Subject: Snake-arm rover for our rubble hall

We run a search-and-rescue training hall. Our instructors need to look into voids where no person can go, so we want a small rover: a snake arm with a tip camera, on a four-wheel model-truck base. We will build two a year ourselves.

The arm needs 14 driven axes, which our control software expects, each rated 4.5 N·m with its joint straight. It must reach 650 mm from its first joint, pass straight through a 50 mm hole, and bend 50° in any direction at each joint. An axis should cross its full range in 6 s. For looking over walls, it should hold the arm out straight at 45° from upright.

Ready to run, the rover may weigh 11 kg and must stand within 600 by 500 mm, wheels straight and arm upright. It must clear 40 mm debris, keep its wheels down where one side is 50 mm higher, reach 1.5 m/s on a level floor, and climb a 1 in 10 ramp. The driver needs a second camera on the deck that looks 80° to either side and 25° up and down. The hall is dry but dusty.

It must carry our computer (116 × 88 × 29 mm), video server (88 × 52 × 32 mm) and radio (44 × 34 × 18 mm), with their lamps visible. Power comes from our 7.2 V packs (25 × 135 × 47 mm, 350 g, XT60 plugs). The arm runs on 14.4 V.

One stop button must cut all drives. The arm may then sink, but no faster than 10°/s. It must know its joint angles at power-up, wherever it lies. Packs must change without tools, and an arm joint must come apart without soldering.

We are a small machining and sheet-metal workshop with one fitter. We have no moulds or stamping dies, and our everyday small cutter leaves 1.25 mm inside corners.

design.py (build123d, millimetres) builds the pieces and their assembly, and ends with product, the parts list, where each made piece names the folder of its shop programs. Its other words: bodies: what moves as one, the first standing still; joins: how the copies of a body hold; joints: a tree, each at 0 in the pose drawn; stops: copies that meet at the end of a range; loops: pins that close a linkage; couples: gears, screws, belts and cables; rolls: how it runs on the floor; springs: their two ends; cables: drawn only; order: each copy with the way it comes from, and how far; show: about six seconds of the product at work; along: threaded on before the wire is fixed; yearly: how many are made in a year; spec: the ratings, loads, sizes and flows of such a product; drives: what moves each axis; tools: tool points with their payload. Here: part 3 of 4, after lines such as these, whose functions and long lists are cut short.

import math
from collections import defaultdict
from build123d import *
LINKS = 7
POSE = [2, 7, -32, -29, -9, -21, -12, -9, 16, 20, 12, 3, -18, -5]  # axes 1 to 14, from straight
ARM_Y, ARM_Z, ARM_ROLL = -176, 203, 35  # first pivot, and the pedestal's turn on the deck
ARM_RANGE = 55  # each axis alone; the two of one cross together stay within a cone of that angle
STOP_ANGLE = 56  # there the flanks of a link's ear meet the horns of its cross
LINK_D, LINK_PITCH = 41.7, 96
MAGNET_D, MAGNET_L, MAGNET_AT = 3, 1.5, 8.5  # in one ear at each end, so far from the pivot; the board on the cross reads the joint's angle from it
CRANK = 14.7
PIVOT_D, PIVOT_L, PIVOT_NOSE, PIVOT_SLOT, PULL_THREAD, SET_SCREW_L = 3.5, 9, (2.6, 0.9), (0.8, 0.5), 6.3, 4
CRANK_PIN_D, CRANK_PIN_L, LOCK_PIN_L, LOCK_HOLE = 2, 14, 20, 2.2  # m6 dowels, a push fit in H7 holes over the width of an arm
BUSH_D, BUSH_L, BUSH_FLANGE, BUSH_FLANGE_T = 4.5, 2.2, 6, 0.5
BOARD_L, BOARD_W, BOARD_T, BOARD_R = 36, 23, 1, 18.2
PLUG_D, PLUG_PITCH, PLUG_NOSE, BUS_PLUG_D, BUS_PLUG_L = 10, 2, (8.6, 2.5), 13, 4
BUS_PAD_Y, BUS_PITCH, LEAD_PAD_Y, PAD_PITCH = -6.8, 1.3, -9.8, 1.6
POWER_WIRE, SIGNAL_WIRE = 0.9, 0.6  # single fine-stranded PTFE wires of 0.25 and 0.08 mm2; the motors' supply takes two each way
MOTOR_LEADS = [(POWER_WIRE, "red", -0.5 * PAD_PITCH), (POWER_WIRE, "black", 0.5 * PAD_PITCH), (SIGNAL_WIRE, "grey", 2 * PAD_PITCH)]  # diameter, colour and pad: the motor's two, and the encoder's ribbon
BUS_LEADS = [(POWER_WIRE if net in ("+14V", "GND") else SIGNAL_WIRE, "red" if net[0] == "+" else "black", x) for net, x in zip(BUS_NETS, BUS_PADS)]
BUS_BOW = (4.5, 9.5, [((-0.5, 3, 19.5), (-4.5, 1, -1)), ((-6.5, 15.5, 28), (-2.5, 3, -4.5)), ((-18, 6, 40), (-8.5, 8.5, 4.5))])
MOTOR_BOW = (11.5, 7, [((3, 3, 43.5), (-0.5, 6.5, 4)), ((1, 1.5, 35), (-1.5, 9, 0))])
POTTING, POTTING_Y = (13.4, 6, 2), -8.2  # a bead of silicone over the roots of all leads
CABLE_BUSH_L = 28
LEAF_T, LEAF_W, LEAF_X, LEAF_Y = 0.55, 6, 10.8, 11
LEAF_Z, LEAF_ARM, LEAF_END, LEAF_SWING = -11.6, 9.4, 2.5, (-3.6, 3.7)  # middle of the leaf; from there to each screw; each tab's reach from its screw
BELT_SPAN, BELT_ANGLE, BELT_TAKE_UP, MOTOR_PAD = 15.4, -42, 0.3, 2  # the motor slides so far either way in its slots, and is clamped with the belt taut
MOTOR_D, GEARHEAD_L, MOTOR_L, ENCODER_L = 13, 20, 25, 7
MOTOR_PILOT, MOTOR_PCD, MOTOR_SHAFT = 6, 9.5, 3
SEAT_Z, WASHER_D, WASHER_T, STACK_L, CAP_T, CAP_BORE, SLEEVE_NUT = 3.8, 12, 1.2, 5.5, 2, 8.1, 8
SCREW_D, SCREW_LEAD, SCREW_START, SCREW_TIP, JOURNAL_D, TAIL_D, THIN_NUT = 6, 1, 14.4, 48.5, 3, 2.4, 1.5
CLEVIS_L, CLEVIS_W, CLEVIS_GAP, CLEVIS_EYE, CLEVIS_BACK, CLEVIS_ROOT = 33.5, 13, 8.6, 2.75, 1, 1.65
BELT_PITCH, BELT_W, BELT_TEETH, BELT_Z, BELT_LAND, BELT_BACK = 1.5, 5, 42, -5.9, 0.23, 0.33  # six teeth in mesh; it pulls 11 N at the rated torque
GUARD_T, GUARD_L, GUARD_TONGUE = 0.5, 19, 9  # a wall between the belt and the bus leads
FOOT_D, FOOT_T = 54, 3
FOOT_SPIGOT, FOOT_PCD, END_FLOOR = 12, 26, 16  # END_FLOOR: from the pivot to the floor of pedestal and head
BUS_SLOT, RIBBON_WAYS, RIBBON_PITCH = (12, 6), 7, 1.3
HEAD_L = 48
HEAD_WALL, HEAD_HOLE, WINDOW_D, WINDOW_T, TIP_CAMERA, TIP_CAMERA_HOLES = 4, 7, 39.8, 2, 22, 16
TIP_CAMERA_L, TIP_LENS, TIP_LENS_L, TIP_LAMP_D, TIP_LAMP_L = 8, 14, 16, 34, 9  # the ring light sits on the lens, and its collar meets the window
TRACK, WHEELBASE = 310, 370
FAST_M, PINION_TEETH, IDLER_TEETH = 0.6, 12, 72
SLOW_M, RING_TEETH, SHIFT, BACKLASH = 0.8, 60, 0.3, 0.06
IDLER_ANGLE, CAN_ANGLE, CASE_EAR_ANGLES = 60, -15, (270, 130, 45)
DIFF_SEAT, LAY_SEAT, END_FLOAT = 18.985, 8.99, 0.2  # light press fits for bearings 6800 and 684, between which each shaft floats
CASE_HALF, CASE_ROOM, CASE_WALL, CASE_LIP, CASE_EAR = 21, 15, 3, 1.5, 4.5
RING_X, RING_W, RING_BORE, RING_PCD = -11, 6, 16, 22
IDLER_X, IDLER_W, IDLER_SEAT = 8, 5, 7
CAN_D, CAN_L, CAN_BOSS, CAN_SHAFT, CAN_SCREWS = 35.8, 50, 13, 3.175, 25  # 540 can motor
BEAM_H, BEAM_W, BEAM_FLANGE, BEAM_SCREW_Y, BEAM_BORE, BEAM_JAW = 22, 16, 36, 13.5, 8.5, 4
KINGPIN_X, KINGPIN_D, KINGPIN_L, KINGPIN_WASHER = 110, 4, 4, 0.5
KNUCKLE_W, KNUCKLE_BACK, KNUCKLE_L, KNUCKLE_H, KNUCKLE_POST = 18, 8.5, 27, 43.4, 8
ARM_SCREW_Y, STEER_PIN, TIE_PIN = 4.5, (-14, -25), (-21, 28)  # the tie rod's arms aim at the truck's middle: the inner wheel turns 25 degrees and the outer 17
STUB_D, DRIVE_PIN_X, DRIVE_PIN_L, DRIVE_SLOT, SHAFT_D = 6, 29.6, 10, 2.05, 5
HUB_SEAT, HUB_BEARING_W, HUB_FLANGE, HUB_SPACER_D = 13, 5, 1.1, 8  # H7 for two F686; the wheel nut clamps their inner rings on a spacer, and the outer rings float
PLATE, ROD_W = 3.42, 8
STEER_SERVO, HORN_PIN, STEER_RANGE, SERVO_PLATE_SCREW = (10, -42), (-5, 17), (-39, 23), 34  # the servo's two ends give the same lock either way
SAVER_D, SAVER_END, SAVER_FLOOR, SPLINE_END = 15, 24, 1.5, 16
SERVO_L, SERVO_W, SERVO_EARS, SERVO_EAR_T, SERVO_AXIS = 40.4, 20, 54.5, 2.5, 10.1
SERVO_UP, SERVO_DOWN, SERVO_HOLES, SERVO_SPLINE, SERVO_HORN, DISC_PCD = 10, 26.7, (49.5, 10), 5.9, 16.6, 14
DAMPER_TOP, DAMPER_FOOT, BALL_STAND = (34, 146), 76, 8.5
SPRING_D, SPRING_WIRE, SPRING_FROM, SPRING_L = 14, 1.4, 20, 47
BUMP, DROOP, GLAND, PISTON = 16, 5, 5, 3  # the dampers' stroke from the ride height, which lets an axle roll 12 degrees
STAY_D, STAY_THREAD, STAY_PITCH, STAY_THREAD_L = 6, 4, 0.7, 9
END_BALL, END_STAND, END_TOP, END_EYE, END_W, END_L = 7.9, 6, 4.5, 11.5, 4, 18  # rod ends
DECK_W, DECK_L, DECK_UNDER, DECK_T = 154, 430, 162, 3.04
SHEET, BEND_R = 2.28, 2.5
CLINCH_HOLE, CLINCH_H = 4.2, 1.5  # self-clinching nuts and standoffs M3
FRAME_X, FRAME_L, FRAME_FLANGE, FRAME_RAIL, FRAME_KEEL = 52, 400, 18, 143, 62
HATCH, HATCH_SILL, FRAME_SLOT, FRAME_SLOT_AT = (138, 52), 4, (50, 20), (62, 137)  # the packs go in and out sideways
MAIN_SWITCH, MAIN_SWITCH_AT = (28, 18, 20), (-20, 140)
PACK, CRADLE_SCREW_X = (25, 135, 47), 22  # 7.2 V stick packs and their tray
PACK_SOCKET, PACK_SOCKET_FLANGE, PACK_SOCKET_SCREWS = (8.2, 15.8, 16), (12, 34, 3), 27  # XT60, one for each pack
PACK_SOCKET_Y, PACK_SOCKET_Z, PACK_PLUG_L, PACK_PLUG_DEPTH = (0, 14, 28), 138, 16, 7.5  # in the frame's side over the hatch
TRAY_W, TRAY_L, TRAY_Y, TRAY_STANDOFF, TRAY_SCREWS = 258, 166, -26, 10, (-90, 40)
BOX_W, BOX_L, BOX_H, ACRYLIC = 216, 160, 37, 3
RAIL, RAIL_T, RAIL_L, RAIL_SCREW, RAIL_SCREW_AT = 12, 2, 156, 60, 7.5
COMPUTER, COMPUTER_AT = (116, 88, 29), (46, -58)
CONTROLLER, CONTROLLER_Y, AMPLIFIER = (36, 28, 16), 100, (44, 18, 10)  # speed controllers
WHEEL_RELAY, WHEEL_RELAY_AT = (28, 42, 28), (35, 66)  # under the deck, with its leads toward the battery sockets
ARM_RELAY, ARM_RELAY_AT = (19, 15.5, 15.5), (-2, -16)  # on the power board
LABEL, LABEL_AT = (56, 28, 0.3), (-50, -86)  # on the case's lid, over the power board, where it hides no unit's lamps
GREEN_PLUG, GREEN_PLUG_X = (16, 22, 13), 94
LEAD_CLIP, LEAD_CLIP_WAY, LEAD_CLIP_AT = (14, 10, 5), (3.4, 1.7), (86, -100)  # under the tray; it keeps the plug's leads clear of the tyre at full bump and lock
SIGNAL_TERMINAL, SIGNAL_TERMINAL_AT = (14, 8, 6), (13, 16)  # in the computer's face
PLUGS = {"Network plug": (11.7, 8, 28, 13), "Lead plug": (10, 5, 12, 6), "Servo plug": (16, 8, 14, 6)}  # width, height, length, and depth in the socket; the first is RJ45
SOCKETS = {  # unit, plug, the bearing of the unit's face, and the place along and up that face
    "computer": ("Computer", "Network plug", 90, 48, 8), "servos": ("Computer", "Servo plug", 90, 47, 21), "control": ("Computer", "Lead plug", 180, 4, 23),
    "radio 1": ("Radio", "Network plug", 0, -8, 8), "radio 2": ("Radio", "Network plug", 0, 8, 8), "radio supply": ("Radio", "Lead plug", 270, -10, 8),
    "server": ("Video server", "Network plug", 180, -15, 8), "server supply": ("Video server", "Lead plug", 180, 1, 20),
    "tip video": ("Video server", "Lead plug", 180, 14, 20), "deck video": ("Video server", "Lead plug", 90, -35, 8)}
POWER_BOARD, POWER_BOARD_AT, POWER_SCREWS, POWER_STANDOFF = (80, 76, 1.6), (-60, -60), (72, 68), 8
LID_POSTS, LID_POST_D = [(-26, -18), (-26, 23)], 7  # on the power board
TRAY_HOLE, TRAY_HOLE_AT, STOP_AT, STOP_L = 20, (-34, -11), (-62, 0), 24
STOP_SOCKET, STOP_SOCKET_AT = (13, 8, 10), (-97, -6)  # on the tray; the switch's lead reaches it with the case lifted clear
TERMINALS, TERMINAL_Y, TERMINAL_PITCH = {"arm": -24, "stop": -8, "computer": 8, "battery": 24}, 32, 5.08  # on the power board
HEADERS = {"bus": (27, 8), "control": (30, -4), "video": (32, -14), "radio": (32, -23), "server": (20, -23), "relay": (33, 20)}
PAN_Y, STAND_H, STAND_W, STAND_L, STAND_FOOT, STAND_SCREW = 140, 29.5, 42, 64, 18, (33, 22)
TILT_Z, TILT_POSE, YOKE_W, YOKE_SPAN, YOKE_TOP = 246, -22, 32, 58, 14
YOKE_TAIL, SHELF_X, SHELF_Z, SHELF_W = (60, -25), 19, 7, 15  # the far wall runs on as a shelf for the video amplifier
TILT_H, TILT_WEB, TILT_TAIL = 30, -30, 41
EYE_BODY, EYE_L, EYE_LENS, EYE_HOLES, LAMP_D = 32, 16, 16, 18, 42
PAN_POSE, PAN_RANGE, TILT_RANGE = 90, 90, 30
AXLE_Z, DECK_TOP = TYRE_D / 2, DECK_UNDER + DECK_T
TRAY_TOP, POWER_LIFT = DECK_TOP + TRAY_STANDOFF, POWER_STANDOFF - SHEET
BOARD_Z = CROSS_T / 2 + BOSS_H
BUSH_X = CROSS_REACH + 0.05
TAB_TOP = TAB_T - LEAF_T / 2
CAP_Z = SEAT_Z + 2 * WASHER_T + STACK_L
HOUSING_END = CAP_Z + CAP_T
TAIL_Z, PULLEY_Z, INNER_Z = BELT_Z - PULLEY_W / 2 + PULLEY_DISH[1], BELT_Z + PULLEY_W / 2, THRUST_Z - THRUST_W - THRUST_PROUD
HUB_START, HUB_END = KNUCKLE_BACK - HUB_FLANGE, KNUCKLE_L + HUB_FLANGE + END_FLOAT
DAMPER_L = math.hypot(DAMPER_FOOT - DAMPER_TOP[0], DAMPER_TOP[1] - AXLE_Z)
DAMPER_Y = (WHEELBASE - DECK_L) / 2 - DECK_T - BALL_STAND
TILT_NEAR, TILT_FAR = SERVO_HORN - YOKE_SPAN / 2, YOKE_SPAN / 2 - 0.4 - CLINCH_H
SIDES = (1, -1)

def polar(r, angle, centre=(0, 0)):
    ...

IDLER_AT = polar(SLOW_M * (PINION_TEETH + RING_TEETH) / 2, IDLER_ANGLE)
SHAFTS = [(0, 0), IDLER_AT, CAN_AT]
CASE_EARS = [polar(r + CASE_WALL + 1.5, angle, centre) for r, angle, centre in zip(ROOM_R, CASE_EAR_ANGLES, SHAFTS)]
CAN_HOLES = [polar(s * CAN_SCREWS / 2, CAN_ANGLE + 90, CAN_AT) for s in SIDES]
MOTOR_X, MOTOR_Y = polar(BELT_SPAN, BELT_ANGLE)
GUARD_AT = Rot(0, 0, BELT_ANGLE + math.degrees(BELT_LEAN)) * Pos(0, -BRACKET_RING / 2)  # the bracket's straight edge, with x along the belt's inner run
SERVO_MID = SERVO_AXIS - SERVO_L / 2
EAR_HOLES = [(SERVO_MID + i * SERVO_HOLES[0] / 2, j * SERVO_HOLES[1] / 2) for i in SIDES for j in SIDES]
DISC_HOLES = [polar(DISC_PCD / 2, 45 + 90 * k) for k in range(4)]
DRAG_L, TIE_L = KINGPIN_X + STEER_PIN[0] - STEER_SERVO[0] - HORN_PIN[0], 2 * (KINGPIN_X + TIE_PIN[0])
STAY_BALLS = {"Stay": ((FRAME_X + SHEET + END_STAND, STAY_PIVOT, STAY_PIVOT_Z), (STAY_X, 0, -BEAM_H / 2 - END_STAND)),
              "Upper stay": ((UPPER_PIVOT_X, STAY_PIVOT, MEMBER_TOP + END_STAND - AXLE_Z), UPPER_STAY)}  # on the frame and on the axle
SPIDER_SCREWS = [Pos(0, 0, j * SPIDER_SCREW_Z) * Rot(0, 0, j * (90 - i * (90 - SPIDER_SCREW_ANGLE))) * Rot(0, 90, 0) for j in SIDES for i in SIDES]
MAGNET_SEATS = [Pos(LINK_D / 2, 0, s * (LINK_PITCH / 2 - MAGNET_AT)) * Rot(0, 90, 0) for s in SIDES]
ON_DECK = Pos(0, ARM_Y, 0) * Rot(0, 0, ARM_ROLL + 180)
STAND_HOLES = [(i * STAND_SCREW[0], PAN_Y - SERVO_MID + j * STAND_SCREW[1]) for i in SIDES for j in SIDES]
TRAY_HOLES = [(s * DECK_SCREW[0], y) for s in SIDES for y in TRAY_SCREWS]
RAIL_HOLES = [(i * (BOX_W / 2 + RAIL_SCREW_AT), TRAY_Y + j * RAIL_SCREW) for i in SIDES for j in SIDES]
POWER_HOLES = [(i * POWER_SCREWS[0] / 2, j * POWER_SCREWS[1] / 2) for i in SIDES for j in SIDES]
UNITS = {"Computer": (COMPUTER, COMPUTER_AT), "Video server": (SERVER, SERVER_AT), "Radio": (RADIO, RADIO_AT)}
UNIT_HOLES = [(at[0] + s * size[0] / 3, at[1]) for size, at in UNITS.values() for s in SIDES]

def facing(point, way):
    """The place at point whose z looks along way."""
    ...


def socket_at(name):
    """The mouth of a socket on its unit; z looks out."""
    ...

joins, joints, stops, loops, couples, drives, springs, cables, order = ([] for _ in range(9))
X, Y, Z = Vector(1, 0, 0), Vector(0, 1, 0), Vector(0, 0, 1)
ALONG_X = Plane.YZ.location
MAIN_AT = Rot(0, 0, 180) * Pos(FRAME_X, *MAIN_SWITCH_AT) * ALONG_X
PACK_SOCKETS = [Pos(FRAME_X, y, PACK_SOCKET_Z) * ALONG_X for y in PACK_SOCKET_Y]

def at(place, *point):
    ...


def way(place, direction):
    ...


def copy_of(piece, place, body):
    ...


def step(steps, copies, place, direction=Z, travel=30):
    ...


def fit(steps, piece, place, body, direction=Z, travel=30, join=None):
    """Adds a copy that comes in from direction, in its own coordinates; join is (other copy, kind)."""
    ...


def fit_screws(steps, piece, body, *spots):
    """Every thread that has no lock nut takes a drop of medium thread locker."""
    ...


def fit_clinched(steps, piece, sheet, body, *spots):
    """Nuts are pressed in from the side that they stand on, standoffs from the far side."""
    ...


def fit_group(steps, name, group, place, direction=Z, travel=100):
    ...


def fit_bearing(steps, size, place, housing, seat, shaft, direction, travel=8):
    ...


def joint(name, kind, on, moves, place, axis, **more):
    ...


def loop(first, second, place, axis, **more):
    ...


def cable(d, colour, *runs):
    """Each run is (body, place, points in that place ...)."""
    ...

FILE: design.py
def actuator(steps, n, end, hand, angle, cross):
    """Drive of axis n; end is its link's frame with z toward that axis, and hand the side of its motor."""
    link, frame, spindle, rotor, rod = f"link {(n + 1) // 2}", f"actuator {n}", f"ball screw {n}", f"gearmotor {n}", f"clevis {n}"
    flexure = end * Pos(0, LEAF_Y, LEAF_Z)
    pin_y, pin_z = polar(CRANK, angle, (-LEAF_Y, LINK_PITCH / 2 - LEAF_Z))
    lean = math.degrees(math.atan2(pin_y, pin_z))
    here = flexure * Rot(-lean, 0, 0) * Pos(0, 0, -LEAF_ARM)
    nose = here * Pos(0, 0, LEAF_ARM + math.hypot(pin_y, pin_z) - CLEVIS_L)
    chord = flexure * Rot(-lean / 2, 0, 0) * Pos(0, -LEAF_ARM * math.sin(math.radians(lean / 2)), 0)
    flip, motor_at = Rot(0, 90 - 90 * hand, 0), here * Pos(hand * MOTOR_X, MOTOR_Y, 0)
    belt_turn = Rot(0, 0, 90 + hand * (BELT_ANGLE - 90))
    spindle_at, rotor_at = here * belt_turn, motor_at * belt_turn
    case_at, group = motor_at * Pos(0, 0, MOTOR_PAD / 2) * belt_turn, []

    fit(group, "Snubber housing", here, frame)
    sleeve = copy_of("Thrust bearing outer", here, frame)
    step(group, [sleeve, copy_of("Thrust bearing inner", here, spindle)], here, -Z, 20)
    fit(group, "Thrust washer", here * Pos(0, 0, SEAT_Z), frame, Z, 15)
    fit(group, "Disc spring stack", here * Pos(0, 0, SEAT_Z + WASHER_T), frame, Z, 15)
    fit(group, "Thrust washer", here * Pos(0, 0, CAP_Z - WASHER_T), frame, Z, 15)
    fit(group, "Sleeve nut", here * Pos(0, 0, CAP_Z), frame, Z, 15)
    fit(group, "Preload cap", here * Pos(0, 0, CAP_Z), frame, Z, 15)
    fit(group, "Steady bush", here * facing((0, 0, HOUSING_END + BUSH_FLANGE_T), -Z), frame, -Z, 6, (sleeve, "glue"))
    screw, nut = copy_of("Ball screw", spindle_at, spindle), copy_of("Ball nut", nose, rod)
    step(group, [screw, nut], here, Z, 25)
    fit(group, "Thin nut M3", here * Pos(0, 0, INNER_Z - THIN_NUT), spindle, -Z, 8)
    bracket = fit(group, "Bracket", here * flip, frame, -hand * Z, 12)
    case, shaft = copy_of("Gearmotor", case_at, frame), copy_of("Gearmotor shaft", rotor_at, rotor)
    step(group, [case, shaft], here, Z, 14)
    fit_screws(group, "Cap screw M1.6x4", frame, *[case_at * facing((s * MOTOR_PCD / 2, 0, -MOTOR_PAD), -Z) for s in SIDES])
    big = fit(group, "Screw pulley", spindle_at * Pos(0, 0, BELT_Z), spindle, -Z, 8, (screw, "glue"))
    small = fit(group, "Motor pulley", rotor_at * Pos(0, 0, BELT_Z), rotor, -Z, 8, (shaft, "glue"))
    belt = copy_of("Toothed belt", spindle_at * Pos(0, 0, BELT_Z), frame)
    group.append({"put": [belt], "in_place": "wound"})  # it is endless, and goes on with the flanged pulley
    wall = GUARD_AT * Pos(0, -GUARD_T / 2, 0)
    along = Vector(way(wall, X))
    guard_at = Plane((hand * wall.position.X, wall.position.Y, 0), (hand * along.X, along.Y, 0), Vector(hand * along.X, along.Y, 0).cross(Z))
    fit(group, "Belt guard", here * guard_at.location, frame, hand * Z, 6, (bracket, "glue"))
    fit(group, "Clevis", nose, rod, Z, 32)
    fit_group(steps, frame, group, here, -Z, 80)
    leaves = [fit(steps, "Flexure", chord * Pos(s * LEAF_X, 0, 0), link, Y, 12) for s in SIDES]
    fit_screws(steps, "Cap screw M2x3", frame, *[here * facing((s * LEAF_X, TAB_TOP, 0), Y) for s in SIDES])
    fit_screws(steps, "Cap screw M2x3", link, *[flexure * facing((s * LEAF_X, TAB_TOP, LEAF_ARM), Y) for s in SIDES])

    joint(f"flexure {n}", "hinge", link, frame, flexure, -X, flexes=leaves[0], range=[a - lean for a in LEAF_SWING])
    springs.append({"copy": leaves[1], "from": [link, at(flexure, -LEAF_X, 0, LEAF_ARM)], "to": [frame, at(here, -LEAF_X, 0, 0)]})
    joint(f"stroke {n}", "slide", frame, rod, nose, Z)
    joint(f"screw {n}", "hinge", frame, spindle, here, Z)  # above 600 N it also slides 1 mm either way against the disc springs
    joint(f"motor {n}", "hinge", frame, rotor, motor_at, Z)
    loop(rod, cross, nose * Pos(0, 0, CLEVIS_L), X)
    couples.append({"follows": f"screw {n}", "drive": f"stroke {n}", "ratio": -360 / SCREW_LEAD, "between": [screw, nut], "unit": True})
    couples.append({"follows": f"motor {n}", "drive": f"screw {n}", "between": [small, big], "belt": belt})
    drives.append({"joint": f"axis {n}", "by": [case, shaft], "rated": 4.5, "peak": 8.8, "speed": 22})
    return end, frame, motor_at, hand, angle


def fit_bushes(steps, pivot, body, tube):
    """Both bushes of the pivot at pivot, whose tube lies toward -z; they go in from inside."""
    for s in SIDES:
        name = copy_of("Pivot bush", pivot * facing((s * BUSH_X, 0, 0), s * X), body)
        steps.append({"put": [name], "path": [way(pivot, -4 * s * X), way(pivot, 25 * Z)]})
        joins.append([name, tube, "press"])


def fit_pins(steps, pivot, body):
    """Both pivot pins along x of pivot."""
    for s in SIDES:
        fit(steps, "Pivot pin", pivot * Plane((s * (BUSH_X + BUSH_L), 0, 0), Y, s * X).location, body, Z, 12)


def fit_dowels(steps, here, body, *arms):
    """A dowel through each arm of the cross locks its pivot pin, whose set screw clamps it; those of arms 0 and 1 also carry the clevises."""
    for k in arms:
        (piece, length), side = ("Crank pin", CRANK_PIN_L) if k < 2 else ("Lock pin", LOCK_PIN_L), here * Rot(0, 0, 90 * k)
        fit(steps, piece, side * facing((-length / 2, CRANK, 0), X), body, Z, 30)
        fit_screws(steps, "Set screw M2x4", body, side * facing((0, CRANK + CRANK_PIN_D / 2 + SET_SCREW_L, 0), Y))


def end_piece(piece, pivot, body, screw_from):
    """Pedestal or head, with its bushes and the fork that locks it to its cross."""
    group = []
    fit_bushes(group, pivot, body, fit(group, piece, pivot, body))
    fit(group, "Lock fork", pivot * Pos(0, CRANK, 0), body, Z, 25)
    fit(group, "Cap screw M3x10", pivot * facing((0, CRANK, -END_FLOOR - HEAD_WALL), -Z), body, Z, screw_from)
    return group


def board_with_leads(face, body, half):
    """A drive board with its half of the connector, for the face of a cross that looks along z. It is soldered to its link's leads in the open,
    from the side that faces out of the tube, and the potting peels off for a repair. Gives its group and that half."""
    group = []
    board = fit(group, "Drive board", face * Pos(0, 0, BOARD_Z), body)
    connector = fit(group, half, face, body, -Z, 12, (board, "solder"))
    bead = copy_of("Lead potting", face * Pos(0, 0, BOARD_Z + BOARD_T), body)
    group.append({"put": [bead], "in_place": "poured"})
    joins.append([bead, board, "glue"])
    order.append({"group": board.lower(), "steps": group})
    return "@" + board.lower(), connector


def fit_bus_plug(steps, face, body, half):
    """The plug of the base's or the camera's leads, on the free face of the first or the last cross."""
    group = []
    hood = fit(group, "Bus plug", face, body)
    connector = fit(group, half, face, body, -Z, 10, (hood, "glue"))
    fit_group(steps, hood.lower(), group, face, Z, 10)
    return connector


def arm():
    """Builds the arm from the pedestal up; gives its steps, the pedestal's frame and the head's.
    Each link comes with both its boards on its leads, and they plug together through the crosses: with the dowels and pins out, a joint pulls apart."""
    here = foot = Pos(0, 0, ARM_Z) * ON_DECK
    steps, below = end_piece("Pedestal", here, "frame", 32), "frame"
    socket = fit_bus_plug(steps, here * Rot(0, 180, 0), below, "Cross connector")
    cross = fit(steps, "Cross", here, below, Z, 20)
    fit_pins(steps, here, below)
    fit_dowels(steps, here, below, 3)
    for k in range(1, LINKS + 1):
        link, above, (low, high), group = f"link {k}", f"cross {k}", POSE[2 * k - 2:2 * k], []
        pivot = here * Rot(0, 0, -90)
        middle = pivot * Rot(low, 0, 0) * Pos(0, 0, LINK_PITCH / 2)
        here, down = middle * Pos(0, 0, LINK_PITCH / 2) * Rot(high, 0, 0), middle * Rot(180, 0, 0)
        joint(f"axis {2 * k - 1}", "hinge", below, link, pivot, X, range=[-ARM_RANGE - low, ARM_RANGE - low])
        joint(f"axis {2 * k}", "hinge", link, above, here, X, range=[-ARM_RANGE - high, ARM_RANGE - high])

        spider = fit(group, "Spider", middle, link)
        fit(group, "Cable bush", middle, link, Z, CABLE_BUSH_L, (spider, "glue"))
        motors = [actuator(group, 2 * k - 1, down, -1, -low, below), actuator(group, 2 * k, middle, 1, high, above)]
        tube = fit(group, "Link tube", middle, link, Z, 115)
        fit_screws(group, "Countersunk screw M2x5", link, *[middle * p * Pos(0, 0, LINK_D / 2 - 0.06) for p in SPIDER_SCREWS])
        for end, seat in zip((middle, down), MAGNET_SEATS):
            fit(group, "Service cover", end, link, Y, 10, (spider, "glue"))  # on double-sided tape, so that it peels off
            fit_bushes(group, end * Pos(0, 0, LINK_PITCH / 2), link, tube)
            fit(group, "Joint magnet", middle * seat * Pos(0, 0, -MAGNET_L - 0.05), link, Z, 6, (tube, "glue"))
        order.append({"group": link, "steps": group})
        lower, pins = board_with_leads(pivot * Rot(0, 0, 180), below, "Connector pins")
        joins.append([pins, socket, "press"])  # they pull apart by hand
        upper, socket = board_with_leads(here * Rot(0, 180, 0), above, "Cross connector")
        step(steps, ["@" + link, lower, upper], pivot, Z, 40)
        fit_pins(steps, pivot, below)
        fit_dowels(steps, pivot * Rot(0, 0, 90), below, 0, 1, 2)
        crosses = cross, (cross := fit(steps, "Cross", here, above, Z, 30))
        fit_pins(steps, here, above)
        fit_dowels(steps, here, above, 3)
        for n, angle, horns in zip((2 * k - 1, 2 * k), (low, high), crosses):
            stops.extend({"joint": f"axis {n}", "at": s * STOP_ANGLE - angle, "between": [tube, horns]} for s in SIDES)
        wire_link(link, [(below, pivot * Rot(180, 0, 0), *motors[0]), (above, here, *motors[1])])
        below = above

    joins.append([fit_bus_plug(steps, here, below, "Connector pins"), socket, "press"])
    head = here * Rot(0, 0, -90) * Rot(180, 0, 0)
    group, eye = end_piece("Head", head, below, 32), head * Pos(0, 0, -END_FLOOR - HEAD_WALL) * Rot(180, 0, 0)
    cable(2.6, "black", (below, head, (0, 0, -BOARD_Z - BUS_PLUG_L), (0, 0, -END_FLOOR - HEAD_WALL)))
    camera = fit(group, "Tip camera", eye, below)
    fit_screws(group, "Cap screw M2x8", below, *[head * Pos(s * TIP_CAMERA_HOLES / 2, 0, -END_FLOOR) for s in SIDES])
    lamp = head * facing((0, 0, WINDOW_T - HEAD_L), -Z)
    fit(group, "Tip lamp", lamp, below, Z, 15, (camera, "glue"))
    for s, colour in zip(SIDES, ("red", "black")):
        cable(0.9, colour, (below, eye, (-9, 2 * s, HEAD_L - WINDOW_T - END_FLOOR - HEAD_WALL - TIP_LAMP_L), (-9, 2 * s, TIP_CAMERA_L)))
    fit(group, "Window", head * Pos(0, 0, -HEAD_L), below, -Z, 10, ("Head-1", "glue"))
    fit_group(steps, "head", group, head, -Z, 30)
    fit_pins(steps, head, below)
    fit_dowels(steps, here, below, 0, 1, 2)
    return steps, foot, head


def wire_link(link, ends):
    """Each end is (its cross, that cross's frame, the link's frame toward it, its actuator, the motor's frame, the motor's side, the joint's angle).
    The bus leads lie in two rows in the cable bush, pass the belt behind its guard, and bow into the corner that has no motor."""
    def bow(shape, body, start, lane, x, y, cross, pivot, end, frame, motor, hand, angle):
        pad = pivot * Pos(-x, y, -BOARD_Z - BOARD_T)
        aside = [Vector(point) + Vector(shift) * angle / ARM_RANGE for point, shift in shape[2]]
        curve = Edge.make_bezier(at(start), at(start, 0, 0, shape[0]), *[at(end * lane, hand * p.X, p.Y, p.Z) for p in aside], at(pad, 0, 0, -POTTING[2] - shape[1]), at(pad, 0, 0, -POTTING[2]))
        return [*[(owner, curve @ (k / 10), curve % (k / 10)) for k, owner in enumerate([body] + [link] * 6 + [cross] * 4)], (cross, pad.position, curve % 1)]

    def lay(d, colour, spots):
        cables.append({"d": d, "finish": f"{colour} plastic", "through": [[body, list(p), list(heading)] for body, p, heading in spots]})

    for side in ends:
        frame, rear = side[3], side[4] * Pos(0, 0, MOTOR_PAD / 2 + GEARHEAD_L + MOTOR_L + ENCODER_L)
        for d, colour, x in MOTOR_LEADS:
            lay(d, colour, bow(MOTOR_BOW, frame, rear * Pos(-x, 0, 0), Pos(-x, 0, 0), x, LEAD_PAD_Y, *side))
    for wire, row in ((POWER_WIRE, 0.3), (SIGNAL_WIRE, -0.45)):
        leads = [lead for lead in BUS_LEADS if lead[0] == wire]
        for k, (d, colour, x) in enumerate(leads):
            lanes = [Pos(((len(leads) - 1) / 2 - k) * d, s * row, 0) for s in (-1, 1)]
            low, high = [bow(BUS_BOW, link, side[2] * lane * Pos(0, 0, CABLE_BUSH_L / 2), lane, x, BUS_PAD_Y, *side) for side, lane in zip(ends, lanes)]
            lay(d, colour, [(body, p, -heading) for body, p, heading in low[::-1]] + high)


def hole(x, y, up=True):
    """The run through the holes in deck and tray, in the lane x, y."""
    return "frame", Pos(*TRAY_HOLE_AT) * Pos(x, y), *[(0, 0, z) for z in (DECK_UNDER - 6, DECK_UNDER - 2, TRAY_TOP, TRAY_TOP + 4)][::1 if up else -1]


def on_tray(unit):
    return Pos(*UNITS[unit][1], TRAY_TOP + 1)


def into(socket, x=0, y=0):
    """The run into the back of the plug in a socket."""
    unit, plug = SOCKETS[socket][:2]
    length, depth = PLUGS[plug][2:]
    return "frame", on_tray(unit) * socket_at(socket) * Pos(x, y, length - depth), (0, 0, 5), (0, 0, 0)


def back(body, place, *points):
    return body, place, *points[::-1]


def to_computer(lane):
    """A servo's or a controller's lead, from under the deck."""
    return ("frame", Pos(*TRAY_HOLE_AT), (lane + 5, 3, 149)), hole(lane, 3), ("frame", Pos(lane, 0, 0), (-28, 1, 188), (-14, 8 - lane / 2, 194)), into("servos", -lane - 2, -1.5)


def fit_servo(steps, place, body, moving, turn=0):
    """A servo with its disc, held in a window by screws and nuts."""
    case, output = copy_of("Servo", place, body), copy_of("Servo disc", place * Rot(0, 0, turn), moving)
    step(steps, [case, output], place, Z, 70)
    for p in EAR_HOLES:
        fit_screws(steps, "Button screw M3x10", body, place * Pos(*p, SERVO_EAR_T))
        fit(steps, "Lock nut M3", place * Pos(*p, -SHEET) * Rot(180, 0, 30), body, Z, 8)
    return [case, output]


def fit_steering_servo(steps, place, body, moving):
    """A servo with its saver, standing by its ears on the servo plate."""
    case, spline = copy_of("Servo", place, body), copy_of("Servo spline", place, moving)
    step(steps, [case, spline], place, -Y, 70)
    fit_screws(steps, "Servo screw", body, *[place * facing((*p, 0), -Z) for p in EAR_HOLES])
    fit(steps, "Servo arm", place * Rot(0, 0, 180), moving, Z, 10, (spline, "press"))  # on the 25-tooth spline
    fit_screws(steps, "Button screw M3x6", moving, place * Pos(0, 0, SPLINE_END + SAVER_FLOOR))
    return [case, spline]


def axle(name, truck):
    """One driven, steered axle; truck is the truck's frame with this end toward -y."""
    here, body = truck * Pos(0, -WHEELBASE / 2, AXLE_Z), f"{name} axle"
    diff, idler, rotor, horn = (f"{name} {part}" for part in ("differential", "idler", "motor", "servo"))
    shafts = [here * ALONG_X * Pos(*p) for p in SHAFTS]
    halves, outputs, steps, final, lay, motor = {}, {}, [], [], [], []

    for s, piece in zip(SIDES, ("Gear case right", "Gear case left")):
        side, group = here * Rot(0, 90 - 90 * s, 0), halves.setdefault(s, [])
        half = fit(group, piece, here, body)
        fit(group, "Axle beam", side, body, X, 10)
        fit_screws(group, "Countersunk screw M3x12", body, *[side * facing((CASE_ROOM + 0.04, j * BEAM_SCREW_Y, 0), -X) for j in SIDES])
        for size, centre, shaft in (("6800", SHAFTS[0], diff), ("684", IDLER_AT, idler)):
            fit_bearing(group, size, here * facing((s * (CASE_ROOM + END_FLOAT / 2), *centre), s * X), body, half, shaft, -Z)

    can_at = shafts[2] * Pos(0, 0, CASE_HALF) * Rot(0, 0, CAN_ANGLE)
    can, can_shaft = copy_of("Drive motor", can_at, body), copy_of("Drive motor shaft", can_at, rotor)
    step(motor, [can, can_shaft], here)
    pinion = fit(motor, "Motor pinion", shafts[2] * Pos(0, 0, IDLER_X - 0.5) * Rot(0, 0, CAN_ANGLE + 180 / PINION_TEETH), rotor, -Z, 20, (can_shaft, "press"))
    lay_shaft = fit(lay, "Idler shaft", shafts[1] * Rot(0, 0, IDLER_ANGLE + 180 / PINION_TEETH), idler)
    lay_gear = fit(lay, "Idler gear", shafts[1] * Pos(0, 0, IDLER_X) * Rot(0, 0, CAN_ANGLE), idler, Z, 15, (lay_shaft, "press"))
    ring_at = shafts[0] * Rot(0, 0, IDLER_ANGLE)
    carrier = copy_of("Differential", ring_at, diff)
    for s in SIDES:
        outputs[s] = copy_of("Differential output", here * Rot(0, 90 - 90 * s, 0) * Rot(0, 90, 0), f"{name} shaft {s}")
    step(final, [carrier, *outputs.values()], here)
    ring_gear = fit(final, "Ring gear", ring_at * Pos(0, 0, RING_X), diff, -Z, 15)
    fit_screws(final, "Cap screw M3x10", diff, *[ring_at * facing((*polar(RING_PCD / 2, 120 * k), RING_X), -Z) for k in range(3)])

    steps += halves[1]
    fit_group(steps, idler, lay, here, -X, 40)
    fit_group(steps, diff, final, here, -X, 45)
    fit_group(steps, f"{name} left half", halves[-1], here, -X, 30)
    fit_screws(steps, "Cap screw M3x30", body, *[here * facing((-CASE_HALF, *p), -X) for p in CASE_EARS])
    fit_group(steps, rotor, motor, here, X, 20)
    fit_screws(steps, "Cap screw M3x45", body, *[here * facing((-CASE_HALF, *p), -X) for p in CAN_HOLES])
    servo_at, steering = here * Pos(*STEER_SERVO, SERVO_EAR_T - BEAM_H / 2) * Rot(180, 0, 0), []
    fit(steering, "Servo plate", here * Pos(0, 0, -BEAM_H / 2 - DECK_T), body)
    servo = fit_steering_servo(steering, servo_at, body, horn)
    fit_group(steps, horn, steering, here, -Y, 40)
    fit_screws(steps, "Cap screw M3x8", body, *[here * facing((s * SERVO_PLATE_SCREW, 0, -BEAM_H / 2 - DECK_T), -Z) for s in SIDES])

    joint(diff, "hinge", body, diff, shafts[0], Z)
    joint(idler, "hinge", body, idler, shafts[1], Z)
    joint(rotor, "hinge", body, rotor, shafts[2], Z)
    joint(f"{name} steering", "hinge", body, horn, servo_at, -Z, range=STEER_RANGE)
    couples.append({"follows": idler, "drive": diff, "ratio": -RING_TEETH / PINION_TEETH, "between": [lay_shaft, ring_gear]})
    couples.append({"follows": rotor, "drive": idler, "ratio": -IDLER_TEETH / PINION_TEETH, "between": [pinion, lay_gear]})
    drives.append({"joint": f"{name} steering", "by": servo, "rated": 0.65, "peak": 2, "speed": 300})

    for s, colour in zip(SIDES, ("red", "black")):  # each lead to the axle hangs in a bow that takes up its travel
        cable(2, colour, ("frame", truck, (CONTROLLER[0] / 2, -CONTROLLER_Y - 4 * s, 152), (28, -CONTROLLER_Y - 4 * s, 148), (34, -98 - 3 * s, 132)),
              (body, can_at, (26 - 2 * s, 16 + 2 * s, 24), (17 - 3 * s, 19 + 2 * s, 40), (3 - 12 * s, 14 + s, CAN_L + 1.5), (-12 * s, 2, CAN_L + 1.5)))
    lane = 1 if name == "rear" else -1
    cable(1.3, "dark grey", (body, servo_at, (SERVO_AXIS, 0, -22), (SERVO_AXIS + 6, -3, -22)), (body, here, (30, -22, 18), (30, -4, 28), (30, 4, 44)),
          ("frame", truck, (36, -160, 154), (34, -130, 157), (32, -80, 157)), *to_computer(3 * lane))
    cable(1.3, "dark grey", ("frame", truck, (12, CONTROLLER[1] / 2 - CONTROLLER_Y, 156), (12, -76, 156)), *to_computer(lane))

    wheels, knuckles = [], {}
    for s, hand in zip(SIDES, ("right", "left") if name == "rear" else ("left", "right")):
        knuckle, wheel, spider, shaft = *(f"{name} {hand} {part}" for part in ("knuckle", "wheel", "spider")), f"{name} shaft {s}"
        king = here * Rot(0, 90 - 90 * s, 0) * Pos(KINGPIN_X, 0, 0)
        hub, group = king * Rot(0, 90, 0), []
        stub = copy_of("Stub axle", hub, wheel)
        step(steps, [copy_of("Drive shaft", hub, shaft), copy_of("Shaft spider", hub, spider), stub], hub, Z, 115)
        fit(group, "Knuckle", king, knuckle)
        fit_bearing(group, "F686", hub * Pos(0, 0, HUB_START), knuckle, None, wheel, -Z)
        fit_group(steps, knuckle, group, hub, Z, 55)
        fit(steps, "Hub spacer", hub * Pos(0, 0, HUB_START + HUB_BEARING_W), wheel, Z, 35)
        fit_bearing(steps, "F686", hub * facing((0, 0, HUB_END), -Z), knuckle, None, wheel, -Z, 25)
        for j in SIDES:
            fit(steps, "Kingpin washer", king * Rot(90 - 90 * j, 0, 0) * Pos(0, 0, BEAM_H / 2), body, -X, 12)
            fit_screws(steps, "Shoulder screw 4", body, king * facing((0, 0, j * BEAM_H / 2), j * Z))
        fit(steps, "Steering arm", king * Pos(0, 0, -s * (KNUCKLE_H + PLATE) / 2), knuckle, -s * Z, 15)
        fit_screws(steps, "Cap screw M3x10", knuckle, *[king * facing((KNUCKLE_BACK + KNUCKLE_POST / 2, j * ARM_SCREW_Y, -s * (KNUCKLE_H / 2 + PLATE)), -s * Z) for j in SIDES])
        fit(steps, "Drive pin", hub * facing((0, -DRIVE_PIN_L / 2, DRIVE_PIN_X), Y), wheel, Z, 12, (stub, "press"))
        wheels.append((wheel, hub))
        knuckles[s] = knuckle

        joint(shaft, "hinge", body, shaft, shafts[0], Z)
        joint(spider, "hinge", shaft, spider, hub, X)
        joint(knuckle, "hinge", body, knuckle, king, s * Z)
        joints.append({"name": wheel, "type": "hinge", "on": knuckle, "moves": wheel, "at": at(hub), "axis": [1, 0, 0]})
        loop(spider, wheel, hub * Pos(0, 5.1, 0), Y)

    # The short rod runs from the servo to one knuckle, and the long one from that to the other, behind the axle
    under = here * Pos(0, 0, -KNUCKLE_H / 2 - PLATE)
    for piece, length, right, left in (("Short track rod", DRAG_L, STEER_PIN, horn), ("Long track rod", TIE_L, TIE_PIN, knuckles[-1])):
        rod, end = f"{name} {piece.lower()}", under * Pos(KINGPIN_X + right[0], right[1])
        fit(steps, piece, end * Pos(-length / 2, 0, -(KINGPIN_L + PLATE) / 2), rod, -Z, 15)
        for owner, x in ((knuckles[1], 0), (left, -length)):
            fit_screws(steps, "Shoulder screw 4", owner, end * facing((x, 0, 0), -Z))
        joint(rod, "hinge", knuckles[1], rod, end, Z)
        loop(rod, left, end * Pos(-length, 0, 0), Z)
    couples.append({"follows": diff, "drive": f"{name} shaft 1", "ratio": 1, "between": [carrier, outputs[1]], "unit": True})
    drives.append({"joint": wheels[0][0], "by": [can, can_shaft], "rated": 0.8, "peak": 2.8, "speed": 1500})
    return steps, here, wheels


def stay(name, here, piece, s, screws):
    """A stay with its rod ends; screws are the ways that the heads of its two screws look. Gives its steps and the places of those heads."""
    rod, body, group, heads = f"{name} {piece.lower()} {s}", f"{name} axle", [], []
    balls = [Vector(s * x, y, z) for x, y, z in STAY_BALLS[piece]]
    along = (balls[1] - balls[0]).normalized()
    fit(group, piece, here * facing((balls[0] + balls[1]) / 2, along), rod)
    for ball, screw, inward, owner in zip(balls, screws, (along, -along), ("frame", body)):
        eye = here * Plane(ball, screw.cross(inward), inward).location
        step(group, [copy_of("Rod end", eye, rod), copy_of("Rod end ball", here * facing(ball, screw), owner)], eye, -Z, STAY_THREAD_L + 2)
        heads.append(here * facing(ball + screw * END_TOP, screw))
    joint(rod, "ball", "frame", rod, here * facing(balls[0], along), Z)
    if piece == "Stay" and s > 0:
        joint(body, "ball", rod, body, here * facing(balls[1], along), Z)
    else:
        loop(rod, body, here * facing(balls[1], along), Z, type="ball")
    return rod, group, heads


def fit_upper_stays(steps, name, truck):
    """They go on the frame before the deck does; gives the places of their screws on the axle."""
    here, spots = truck * Pos(0, -WHEELBASE / 2, AXLE_Z), []
    for s in SIDES:
        rod, group, heads = stay(name, here, "Upper stay", s, (Z, -Z))
        fit_group(steps, rod, group, here, Z, 100)
        fit_screws(steps, "Cap screw M3x16", "frame", heads[0])
        spots.append(heads[1])
    return spots


def hang_axle(steps, name, truck, upper_screws):
    """Four ball-ended stays leave the axle free to rise and to roll; the strokes of its two dampers set both."""
    group, here, wheels = axle(name, truck)
    body = f"{name} axle"
    order.append({"group": body, "steps": group})
    steps.append({"put": ["@" + body], "path": [way(here, -13 * Y), way(here, -120 * Z)]})
    fit_screws(steps, "Cap screw M3x16", body, *upper_screws)
    for s in SIDES:
        rod, group, heads = stay(name, here, "Stay", s, (s * X, -Z))
        order.append({"group": rod, "steps": group})
        steps.append({"put": ["@" + rod], "path": [way(here, 3 * s * X - Z), way(here, 45 * Y), way(here, -50 * Z)]})
        fit_screws(steps, "Cap screw M3x20", "frame", heads[0])
        fit_screws(steps, "Cap screw M3x16", body, heads[1])
    for s in SIDES:
        barrel, rod = f"{name} damper {s}", f"{name} damper rod {s}"
        top, foot = here * Pos(s * DAMPER_TOP[0], DAMPER_Y, DAMPER_TOP[1] - AXLE_Z), here * Pos(s * DAMPER_FOOT, DAMPER_Y, 0)
        lean = Rot(0, -s * math.degrees(math.asin((DAMPER_FOOT - DAMPER_TOP[0]) / DAMPER_L)), 0)
        parts = [copy_of("Damper body", top * lean, barrel), copy_of("Damper rod", foot * lean, rod), copy_of("Damper spring", top * lean * Pos(0, 0, -SPRING_FROM - SPRING_L), barrel),
                 copy_of("Damper ball", top * Rot(90, 0, 0), "frame"), copy_of("Damper ball", foot * Rot(90, 0, 0), body)]
        step(steps, parts, here, -Y, 30)
        fit_screws(steps, "Cap screw M3x16", "frame", top * facing((0, -2.6, 0), -Y))
        fit_screws(steps, "Cap screw M3x16", body, foot * facing((0, -2.6, 0), -Y))
        joint(barrel, "ball", "frame", barrel, top * lean, Z)
        joint(f"{name} suspension {s}", "slide", barrel, rod, top * lean, Z, range=[-DROOP, BUMP], lifted=True)  # the ground lifts the wheel
        loop(rod, body, foot * lean, Z, type="ball")
        springs.append({"copy": parts[2], "from": [barrel, at(top * lean, 0, 0, -SPRING_FROM)], "to": [rod, at(top * lean, 0, 0, -SPRING_FROM - SPRING_L)]})
    return wheels

def deck_camera(steps):
    pan, level, stand, group = Pos(0, PAN_Y, DECK_TOP + STAND_H), Pos(0, PAN_Y, TILT_Z), [], []
    tilt = level * Rot(0, TILT_POSE, 0)
    fit(stand, "Pan stand", Pos(0, PAN_Y - SERVO_MID, DECK_TOP), "frame")
    pan_servo = fit_servo(stand, pan * Rot(0, 0, -90), "frame", "pan yoke")
    fit_group(steps, "pan stand", stand, pan, Z, 30)
    fit_screws(steps, "Button screw M3x6", "frame", *[Pos(*p, DECK_TOP + SHEET) for p in STAND_HOLES])
    yoke = fit(steps, "Pan yoke", level, "pan yoke")
    fit_screws(steps, "Button screw M3x6", "pan yoke", *[pan * Pos(*p, SERVO_HORN + SHEET) for p in DISC_HOLES])
    eye = tilt * Plane((TILT_WEB - SHEET, (TILT_NEAR + TILT_FAR) / 2, 0), Y, -X).location
    servo_at = tilt * Plane((0, TILT_NEAR, 0), -X, -Y).location
    fit_clinched(group, "Clinch nut M3", fit(group, "Tilt cradle", tilt, "tilt cradle"), "tilt cradle", tilt * facing((0, TILT_FAR, 0), Y))
    camera = fit(group, "Deck camera", eye, "tilt cradle")
    fit_screws(group, "Button screw M3x6", "tilt cradle", *[eye * facing((s * EYE_HOLES / 2, 0, -SHEET), -Z) for s in SIDES])
    fit(group, "Lamp ring", eye * Pos(0, 0, EYE_L + 13), "tilt cradle", Z, 15, (camera, "glue"))
    tilt_servo = fit_servo(group, servo_at, "tilt cradle", "pan yoke", TILT_POSE)
    fit_group(steps, "tilt cradle", group, level, Z, 50)
    fit_screws(steps, "Button screw M3x6", "pan yoke", *[servo_at * Rot(0, 0, TILT_POSE) * Pos(*p, SERVO_HORN + SHEET) for p in DISC_HOLES])
    box = level * Pos((SHELF_X + YOKE_TAIL[0]) / 2, YOKE_SPAN / 2 - 3.5, SHELF_Z)
    fit(steps, "Video amplifier", box, "pan yoke", Z, 15, (yoke, "glue"))  # on double-sided tape
    fit_screws(steps, "Shoulder screw 4", "tilt cradle", tilt * facing((0, TILT_FAR + CLINCH_H, 0), Y))
    # The leads from the yoke hang from behind the camera to a point behind the stand, which is equally far at both ends of the pan
    leads = ([("frame", pan, (0, -SERVO_AXIS, -22), (-2, -26, -22))],
             [("tilt cradle", servo_at, (SERVO_AXIS, 0, -22), (14.5, 1, -22), (16, 8, -22), (12, 16, -22)), ("pan yoke", level, (8, 6, -28), (22, 2, -29), (33, 0, -39)), ("frame", pan, (0, -38, 9), (-14, -46, -8))])
    for s, start in zip(SIDES, leads):
        cable(1.3, "dark grey", *start, ("frame", Pos(s, 0, 0), (-38, 88, 169), (-53, 68, 175), (-53, 56, 178), (-48, 49, 178.5 + s), (-34, 47, 182), (-22, 34, 196), (-6, 14, 199)), into("servos", 4 - s, 1.5))
    for s, colour in zip(SIDES, ("red", "black")):
        cable(0.9, colour, ("tilt cradle", eye, (-13, 2 * s, EYE_L + 13), (-13, 2 * s, EYE_L)))
    for d, colour, u in ((1.8, "black", 0), (0.9, "red", 1.5), (0.9, "black", -1.5)):  # video and supply
        cable(d, colour, ("tilt cradle", eye * Pos(u, 0, 0), (0, -EYE_BODY / 2, 6), (1, -EYE_BODY / 2 - 7, 2), (6, -EYE_BODY / 2 - 11, -18)), ("pan yoke", box * Pos(0, u, 0), (-36, -6, 20), (-16, -2, 19), (-8, 0, AMPLIFIER[2])))
        cable(d, colour, ("pan yoke", box * Pos(u, 0, 0), (6, -AMPLIFIER[1] / 2, 5), (8, -17, 1), (10, -22, -22), (6, -26, -43)),
              ("frame", Pos(u, 0, 0), (6, 96, 203), (14, 84, 182), (50, 84, 169), (84, 78, 178)), into("deck video", -u))
    joint("pan", "hinge", "frame", "pan yoke", pan, Z, range=[-PAN_RANGE - PAN_POSE, PAN_RANGE - PAN_POSE])
    joint("tilt", "hinge", "pan yoke", "tilt cradle", tilt, Y, range=[-TILT_RANGE - TILT_POSE, TILT_RANGE - TILT_POSE])
    drives.extend({"joint": name, "by": servo, "rated": 0.65, "peak": 2, "speed": 300} for name, servo in (("pan", pan_servo), ("tilt", tilt_servo)))


def electronics():
    steps, shell, top = [], [], Pos(0, 0, TRAY_TOP)
    tray = fit(steps, "Tray", top * Pos(0, 0, -SHEET), "frame")
    posts, props = [[top * Pos(*POWER_BOARD_AT) * Pos(*p) for p in holes] for holes in (POWER_HOLES, LID_POSTS)]
    fit_clinched(steps, "Clinch nut M3", tray, "frame", *[top * facing((*p, -SHEET), -Z) for p in RAIL_HOLES])
    fit_clinched(steps, "Tray standoff", tray, "frame", *[top * facing((*p, 0), -Z) for p in TRAY_HOLES])
    fit_clinched(steps, "Board standoff", tray, "frame", *[post * Pos(0, 0, -SHEET) for post in posts + props])
    fit(steps, "Tray grommet", top * Pos(*TRAY_HOLE_AT, -SHEET), "frame", Z, 10)
    fit(steps, "Lead clip", top * Pos(*LEAD_CLIP_AT, -SHEET), "frame", -Z, 10, (tray, "glue"))
    for piece in UNITS:
        fit(steps, piece, on_tray(piece), "frame")
        if piece == "Computer":
            x, z = SIGNAL_TERMINAL_AT
            steps[-1]["put"].append(copy_of("Signal terminal", on_tray(piece) * Pos(x, -COMPUTER[1] / 2, z) * Rot(90, 0, 0), "frame"))
    fit_screws(steps, "Button screw M3x6", "frame", *[top * facing((*p, -SHEET), -Z) for p in UNIT_HOLES])
    fit(steps, "Supply plug", top * Pos(GREEN_PLUG_X, COMPUTER_AT[1] - COMPUTER[1] / 2 + 4, 3), "frame", -Y, 15, ("Computer-1", "press"))  # it latches, and pulls out by hand
    group, board_at = [], top * Pos(*POWER_BOARD_AT, POWER_LIFT)
    board = fit(group, "Power board", board_at, "frame")
    fit(group, "Arm relay", board_at * Pos(*ARM_RELAY_AT, POWER_BOARD[2]), "frame", Z, 10, (board, "solder"))
    fit_group(steps, "power board", group, board_at, Z, 30)
    fit_screws(steps, "Cap screw M3x6", "frame", *[post * Pos(0, 0, POWER_LIFT + POWER_BOARD[2]) for post in posts])
    for name, (unit, plug, *_) in SOCKETS.items():  # so do these
        fit(steps, plug, on_tray(unit) * socket_at(name), "frame", Z, PLUGS[plug][3] + 2, (f"{unit}-1", "press"))
    socket = fit(steps, "Stop socket", top * Pos(*STOP_SOCKET_AT), "frame", Z, 15, (tray, "glue"))  # on double-sided tape
    fit(steps, "Lead plug", top * Pos(*STOP_SOCKET_AT, STOP_SOCKET[2]), "frame", Z, 8, (socket, "press"))  # on the stop switch's lead, with the case held beside the tray
    middle = top * Pos(0, TRAY_Y, 0)
    lid = fit(shell, "Case lid", middle * Pos(0, 0, BOX_H), "frame")
    for y in (ACRYLIC - BOX_L / 2, BOX_L / 2):
        fit(shell, "Case end", middle * Pos(0, y, 0) * Plane.XZ.location, "frame", -Y, 20, (lid, "glue"))
    for side in (middle, middle * Rot(0, 0, 180)):
        wall = fit(shell, "Case side", side * Pos(BOX_W / 2 - ACRYLIC, 0, 0) * ALONG_X, "frame", Z, 20, (lid, "glue"))
        fit(shell, "Case rail", side * Pos(BOX_W / 2, 0, 0), "frame", X, 20, (wall, "glue"))  # with acrylic foam tape
    for prop in props:
        fit(shell, "Lid post", prop, "frame", -Z, 10, (lid, "glue"))
    fit(shell, "Warning label", top * Pos(*LABEL_AT, BOX_H + ACRYLIC), "frame", Z, 10, (lid, "glue"))
    fit(shell, "Stop switch", top * Pos(*STOP_AT, BOX_H + ACRYLIC), "frame")
    fit(shell, "Switch nut", top * Pos(*STOP_AT, BOX_H - 2), "frame", -Z, 30)
    fit_group(steps, "case", shell, top, Z, 45)
    fit_screws(steps, "Button screw M3x6", "frame", *[top * Pos(*p, RAIL_T) for p in RAIL_HOLES])
    fit_screws(steps, "Cap screw M3x40", "frame", *[prop * Pos(0, 0, BOX_H + ACRYLIC) for prop in props])
    return steps


def wire_base(foot):
    world, board = Location(), Pos(*POWER_BOARD_AT, TRAY_TOP + POWER_LIFT + POWER_BOARD[2])
    top, switch, slot = FRAME_KEEL + SHEET + PACK[2], Pos(*STOP_AT, TRAY_TOP + BOX_H + ACRYLIC - STOP_L), DECK_TOP + FOOT_T + 1 + BUS_SLOT[1] / 2 - ARM_Z

    def terminal(name, s):
        return "frame", board * Pos(TERMINALS[name] + s * TERMINAL_PITCH / 2, TERMINAL_Y, 4), (0, 4.5, 0), (0, 9, 0)

    def header(name, x=0):
        return "frame", board * Pos(*HEADERS[name]), (x, 0, 7), (x, 1, 14)

    def pack(k, s):
        """The back of pack k's socket."""
        return "frame", PACK_SOCKETS[k + 1] * Pos(0, 3.6 * s, SHEET - PACK_SOCKET[2]), (0, 0, 0), (0, 0, -3)

    def stop_socket(i, j):
        return "frame", Pos(*STOP_SOCKET_AT, TRAY_TOP) * Pos(STOP_SOCKET[0] / 2, 2 * i + j, 2), (0, 0, 0), (3, 0, 0)

    def main_pole(i, j):
        return "frame", MAIN_AT * Pos(8 * i, 5 * j, -MAIN_SWITCH[2]), (0, 0, -7), (0, 0, 0)

    def relay(x, down):
        """The run into the wheel relay's end."""
        return "frame", Pos(WHEEL_RELAY_AT[0] + x, WHEEL_RELAY_AT[1] - WHEEL_RELAY[1] / 2, DECK_UNDER - down), (0, -5, 0), (0, 0, 0)

    for k, y in zip((-1, 0, 1), PACK_SOCKET_Y):  # each pack's leads run over the others and out of the hatch
        for s, colour in zip(SIDES, ("red", "black")):
            x, lane, r = k * PACK[0] - 2 * s, y + 14 + 1.3 * s, 13 + 2.6 * s
            cable(2.2, colour, ("frame", Pos(0, 0, top), (x, 64, 0), (x, 59, 1.8), (x + 3, lane + 8, 2.8), (x + 13, lane, 3), (FRAME_X, lane, 3), (FRAME_X + 10, lane - 1, 3.5)),
                  ("frame", PACK_SOCKETS[k + 1] * Pos(0, 0, SHEET + PACK_PLUG_L - PACK_PLUG_DEPTH), (9 + s, -19, r + 1), (4.5 + s, 3 * s - 10, r + 4), (1, 3.6 * s - 2.5, r - 2), (0, 3.6 * s, 2), (0, 3.6 * s, 0)))
    cable(2.2, "red", pack(-1, 1), ("frame", world, (29, 1.5, 141), (25, 7, 138), (29, 12.5, 135)), back(*pack(0, -1)))  # two packs in series
    for k, i in enumerate(SIDES):  # the main switch breaks the plus of both supplies; the third pack's comes through the wheel relay
        cable(2.2, "red", back(*relay(-10, 20)) if k else pack(k, 1), ("frame", world, (5, 13 + 15 * k, 138)), main_pole(i, -1))
    cable(2.2, "red", pack(1, 1), ("frame", world, (32, 33, 143)), relay(-1, 17))
    for s, colour in zip(SIDES, ("red", "black")):  # the wheel relay's coil
        cable(1.2, colour, header("relay", 1.25 * s), ("frame", Pos(0.7 * s, 0.7 * s, 0), (-22, -24, 194), (-21, -12, 187)), hole(5.9, 1.3 + 0.7 * s, False),
              ("frame", Pos(-0.5 * s, 0.6 * s, 0), (-17, -6, 154), (8, 30, 154)), relay(-10 - 0.7 * s, 7))
    for i in SIDES:  # the stop switch's four leads lie in a loop over the power board, about 160 long
        for j in SIDES:
            cable(1.2, "red" if j > 0 else "black", ("frame", switch * Pos(3 * i, 3 * j), (0, 0, 0), (0, 0, -2), (0, -3.5, -7.5), (0, -9, -7.5)),
                  ("frame", Pos(1.4 * i + 0.7 * j, 0, TRAY_TOP), (-62, -19, 18), (-62, -34, 27), (-66, -55, 26), (-80, -63, 26), (-96, -55, 26), (-99, -34, 26), (-98, -18, 27)),
                  ("frame", Pos(*STOP_SOCKET_AT, TRAY_TOP + STOP_SOCKET[2] + 6) * Pos(2 * i + j, 0), (0, -4, 8), (0, 0, 2), (0, 0, 0)))
    for s, colour in zip(SIDES, ("red", "black")):
        source = [back(*main_pole(1, 1)), ("frame", world, (-22, 2, 147))] if s > 0 else [pack(-1, s), ("frame", world, (0, -6, 134), (-22, -11, 137), (-31, -13, 146))]
        cable(2.2, colour, *source, hole(4 + 1.3 * s, -2), back(*terminal("battery", s)))
        cable(1.2, colour, terminal("stop", s), ("frame", world, (-72 + 2 * s, -11 + s, 181)), back(*stop_socket(-1, s)))
        for end in SIDES:  # each speed controller's supply, and its on-off leads
            inlet = [(0, end * (CONTROLLER_Y - CONTROLLER[1] / 2 - y), 152) for y in (12, 0)]
            source = back(*main_pole(-1, 1)) if s > 0 else pack(1, s)
            cable(2.2, colour, source, ("frame", world, (8 - 8 * s, 25 + 30 * end, 142) if s > 0 else (20, 28 + 8 * end, 131)), ("frame", Pos(3 * s, 0, 0), *inlet))
            cable(1.2, colour, stop_socket(1, s), ("frame", Pos(0, 1.4 * end + 0.7 * s, 0), (-66, -5, 177.5), (-52, -6, 180), (-43, -9, 182)), hole(-4 + 0.7 * s, 0.7 * end, False),
                  ("frame", world, (-22 + 0.7 * s, end * 22 - 11, 146)), ("frame", Pos(-12 + 0.7 * s, 0, 0), *inlet))
        plug = Pos(GREEN_PLUG_X + 5 * s, COMPUTER_AT[1] - COMPUTER[1] / 2 + 4 - GREEN_PLUG[1], TRAY_TOP + 7)
        clip = Pos(*LEAD_CLIP_AT, TRAY_TOP - SHEET - LEAD_CLIP[2] / 2) * Pos(-0.8 * s, 0, 0)
        cable(1.5, "#7a2a2e" if s > 0 else "black", terminal("computer", s), ("frame", world, (-50, -11 + s, 186)), ("frame", Pos(*TRAY_HOLE_AT), (-2 + s, -3, TRAY_TOP + 1), (s - 1, -4.5, DECK_TOP + 5.5), (6 + s, -11 + s, DECK_TOP + 3.8), (20, -20 + s, DECK_TOP + 3)),
              ("frame", world, (50 - s, -60 + s, 168)), ("frame", clip, (-6, 20, -0.5), (0, 7, 0), (0, 0, 0), (0, -7, 0), (-4, -16, 0), (-8, -25 - s, 3)), ("frame", plug, (-6 - 2.5 * s, -10.5 - s, -3), (-1.5, -6, -0.5), (0, -1, 0), (0, 0, 0)))
        lane = (terminal("arm", s), ("frame", world, (-42, -12 + s, 185)), ("frame", Pos(*TRAY_HOLE_AT), (2 + s, -4, TRAY_TOP + 1), (2 + s, -5.5, DECK_TOP + 5.5), (7 + s, -15, DECK_TOP + 3.6), (18, -28 + s, DECK_TOP + 2)))
        on_deck = [(43, -99), (60, -140), (47, -188), (2, -210), (-34, -208), (-48, -198, 1.5)] if s > 0 else [(30, -99), (52, -132), (48, -148)]
        cable(1.5, "#7a2a2e" if s > 0 else "black", *lane, ("frame", Pos(0, 0, DECK_TOP + 1.4), *on_deck), ("frame", foot, *[(s * x, 2.6 * (s + 1), slot) for x in (34, 24, 18)], (s * 8, 2.4 * (s + 1), slot), (s * 2, 2 * (s + 1), slot + 7), (s * 2, 2, -BOARD_Z - BUS_PLUG_L)))
    for k in range(RIBBON_WAYS):
        u = (k - RIBBON_WAYS // 2) * RIBBON_PITCH
        cable(1.25, "#3b3f42", header("bus", 1.9 * u), ("frame", board, (26 + u, 22, 22), (26 + u, 48, 17)), hole(u, 5.2, False),
              ("frame", world, (-40 + u, -34, 144), (-53, -58, FRAME_SLOT_AT[1] + u), (-70, -110, 150 + u), (-76, -165 + u, 154), (-82, -178 + u, 162), (-75, -180 + u, 166.6), (-62, -182 + u, 167.6), (-45, -184 + u, 167)),
              ("frame", foot, (30, -u - 1, slot - 1), (19, -u - 1, slot), (8, -0.9 * u - 1, slot), (1, -0.6 * u - 0.6, slot + 7), (0, -0.8 * u, -BOARD_Z - BUS_PLUG_L)))
    cable(2, "grey", header("control"), into("control"))
    for name, socket, d, s in (("video", "tip video", 1.8, 0), ("server", "server supply", 1.2, 1), ("server", "server supply", 1.2, -1)):
        cable(d, "red" if s > 0 else "black", header(name, 1.25 * s), ("frame", world, (-22 + 2 * s, -58, 207), (-18 + 2 * s, -10, 207)), into(socket, 1.25 * s))
    for s, colour in zip(SIDES, ("red", "black")):
        cable(1.2, colour, header("radio", 1.25 * s), ("frame", Pos(s, 0, 0), (-34, -66, 207), (-62, -30, 206), (-86, -12, 194)), into("radio supply", 1.25 * s))
    cable(3, "#2f5d8c", back(*into("computer")), ("frame", world, (-12, 19, 185)), into("radio 1"))  # network
    cable(3, "#2f5d8c", back(*into("server")), ("frame", world, (-20, 36, 183)), into("radio 2"))
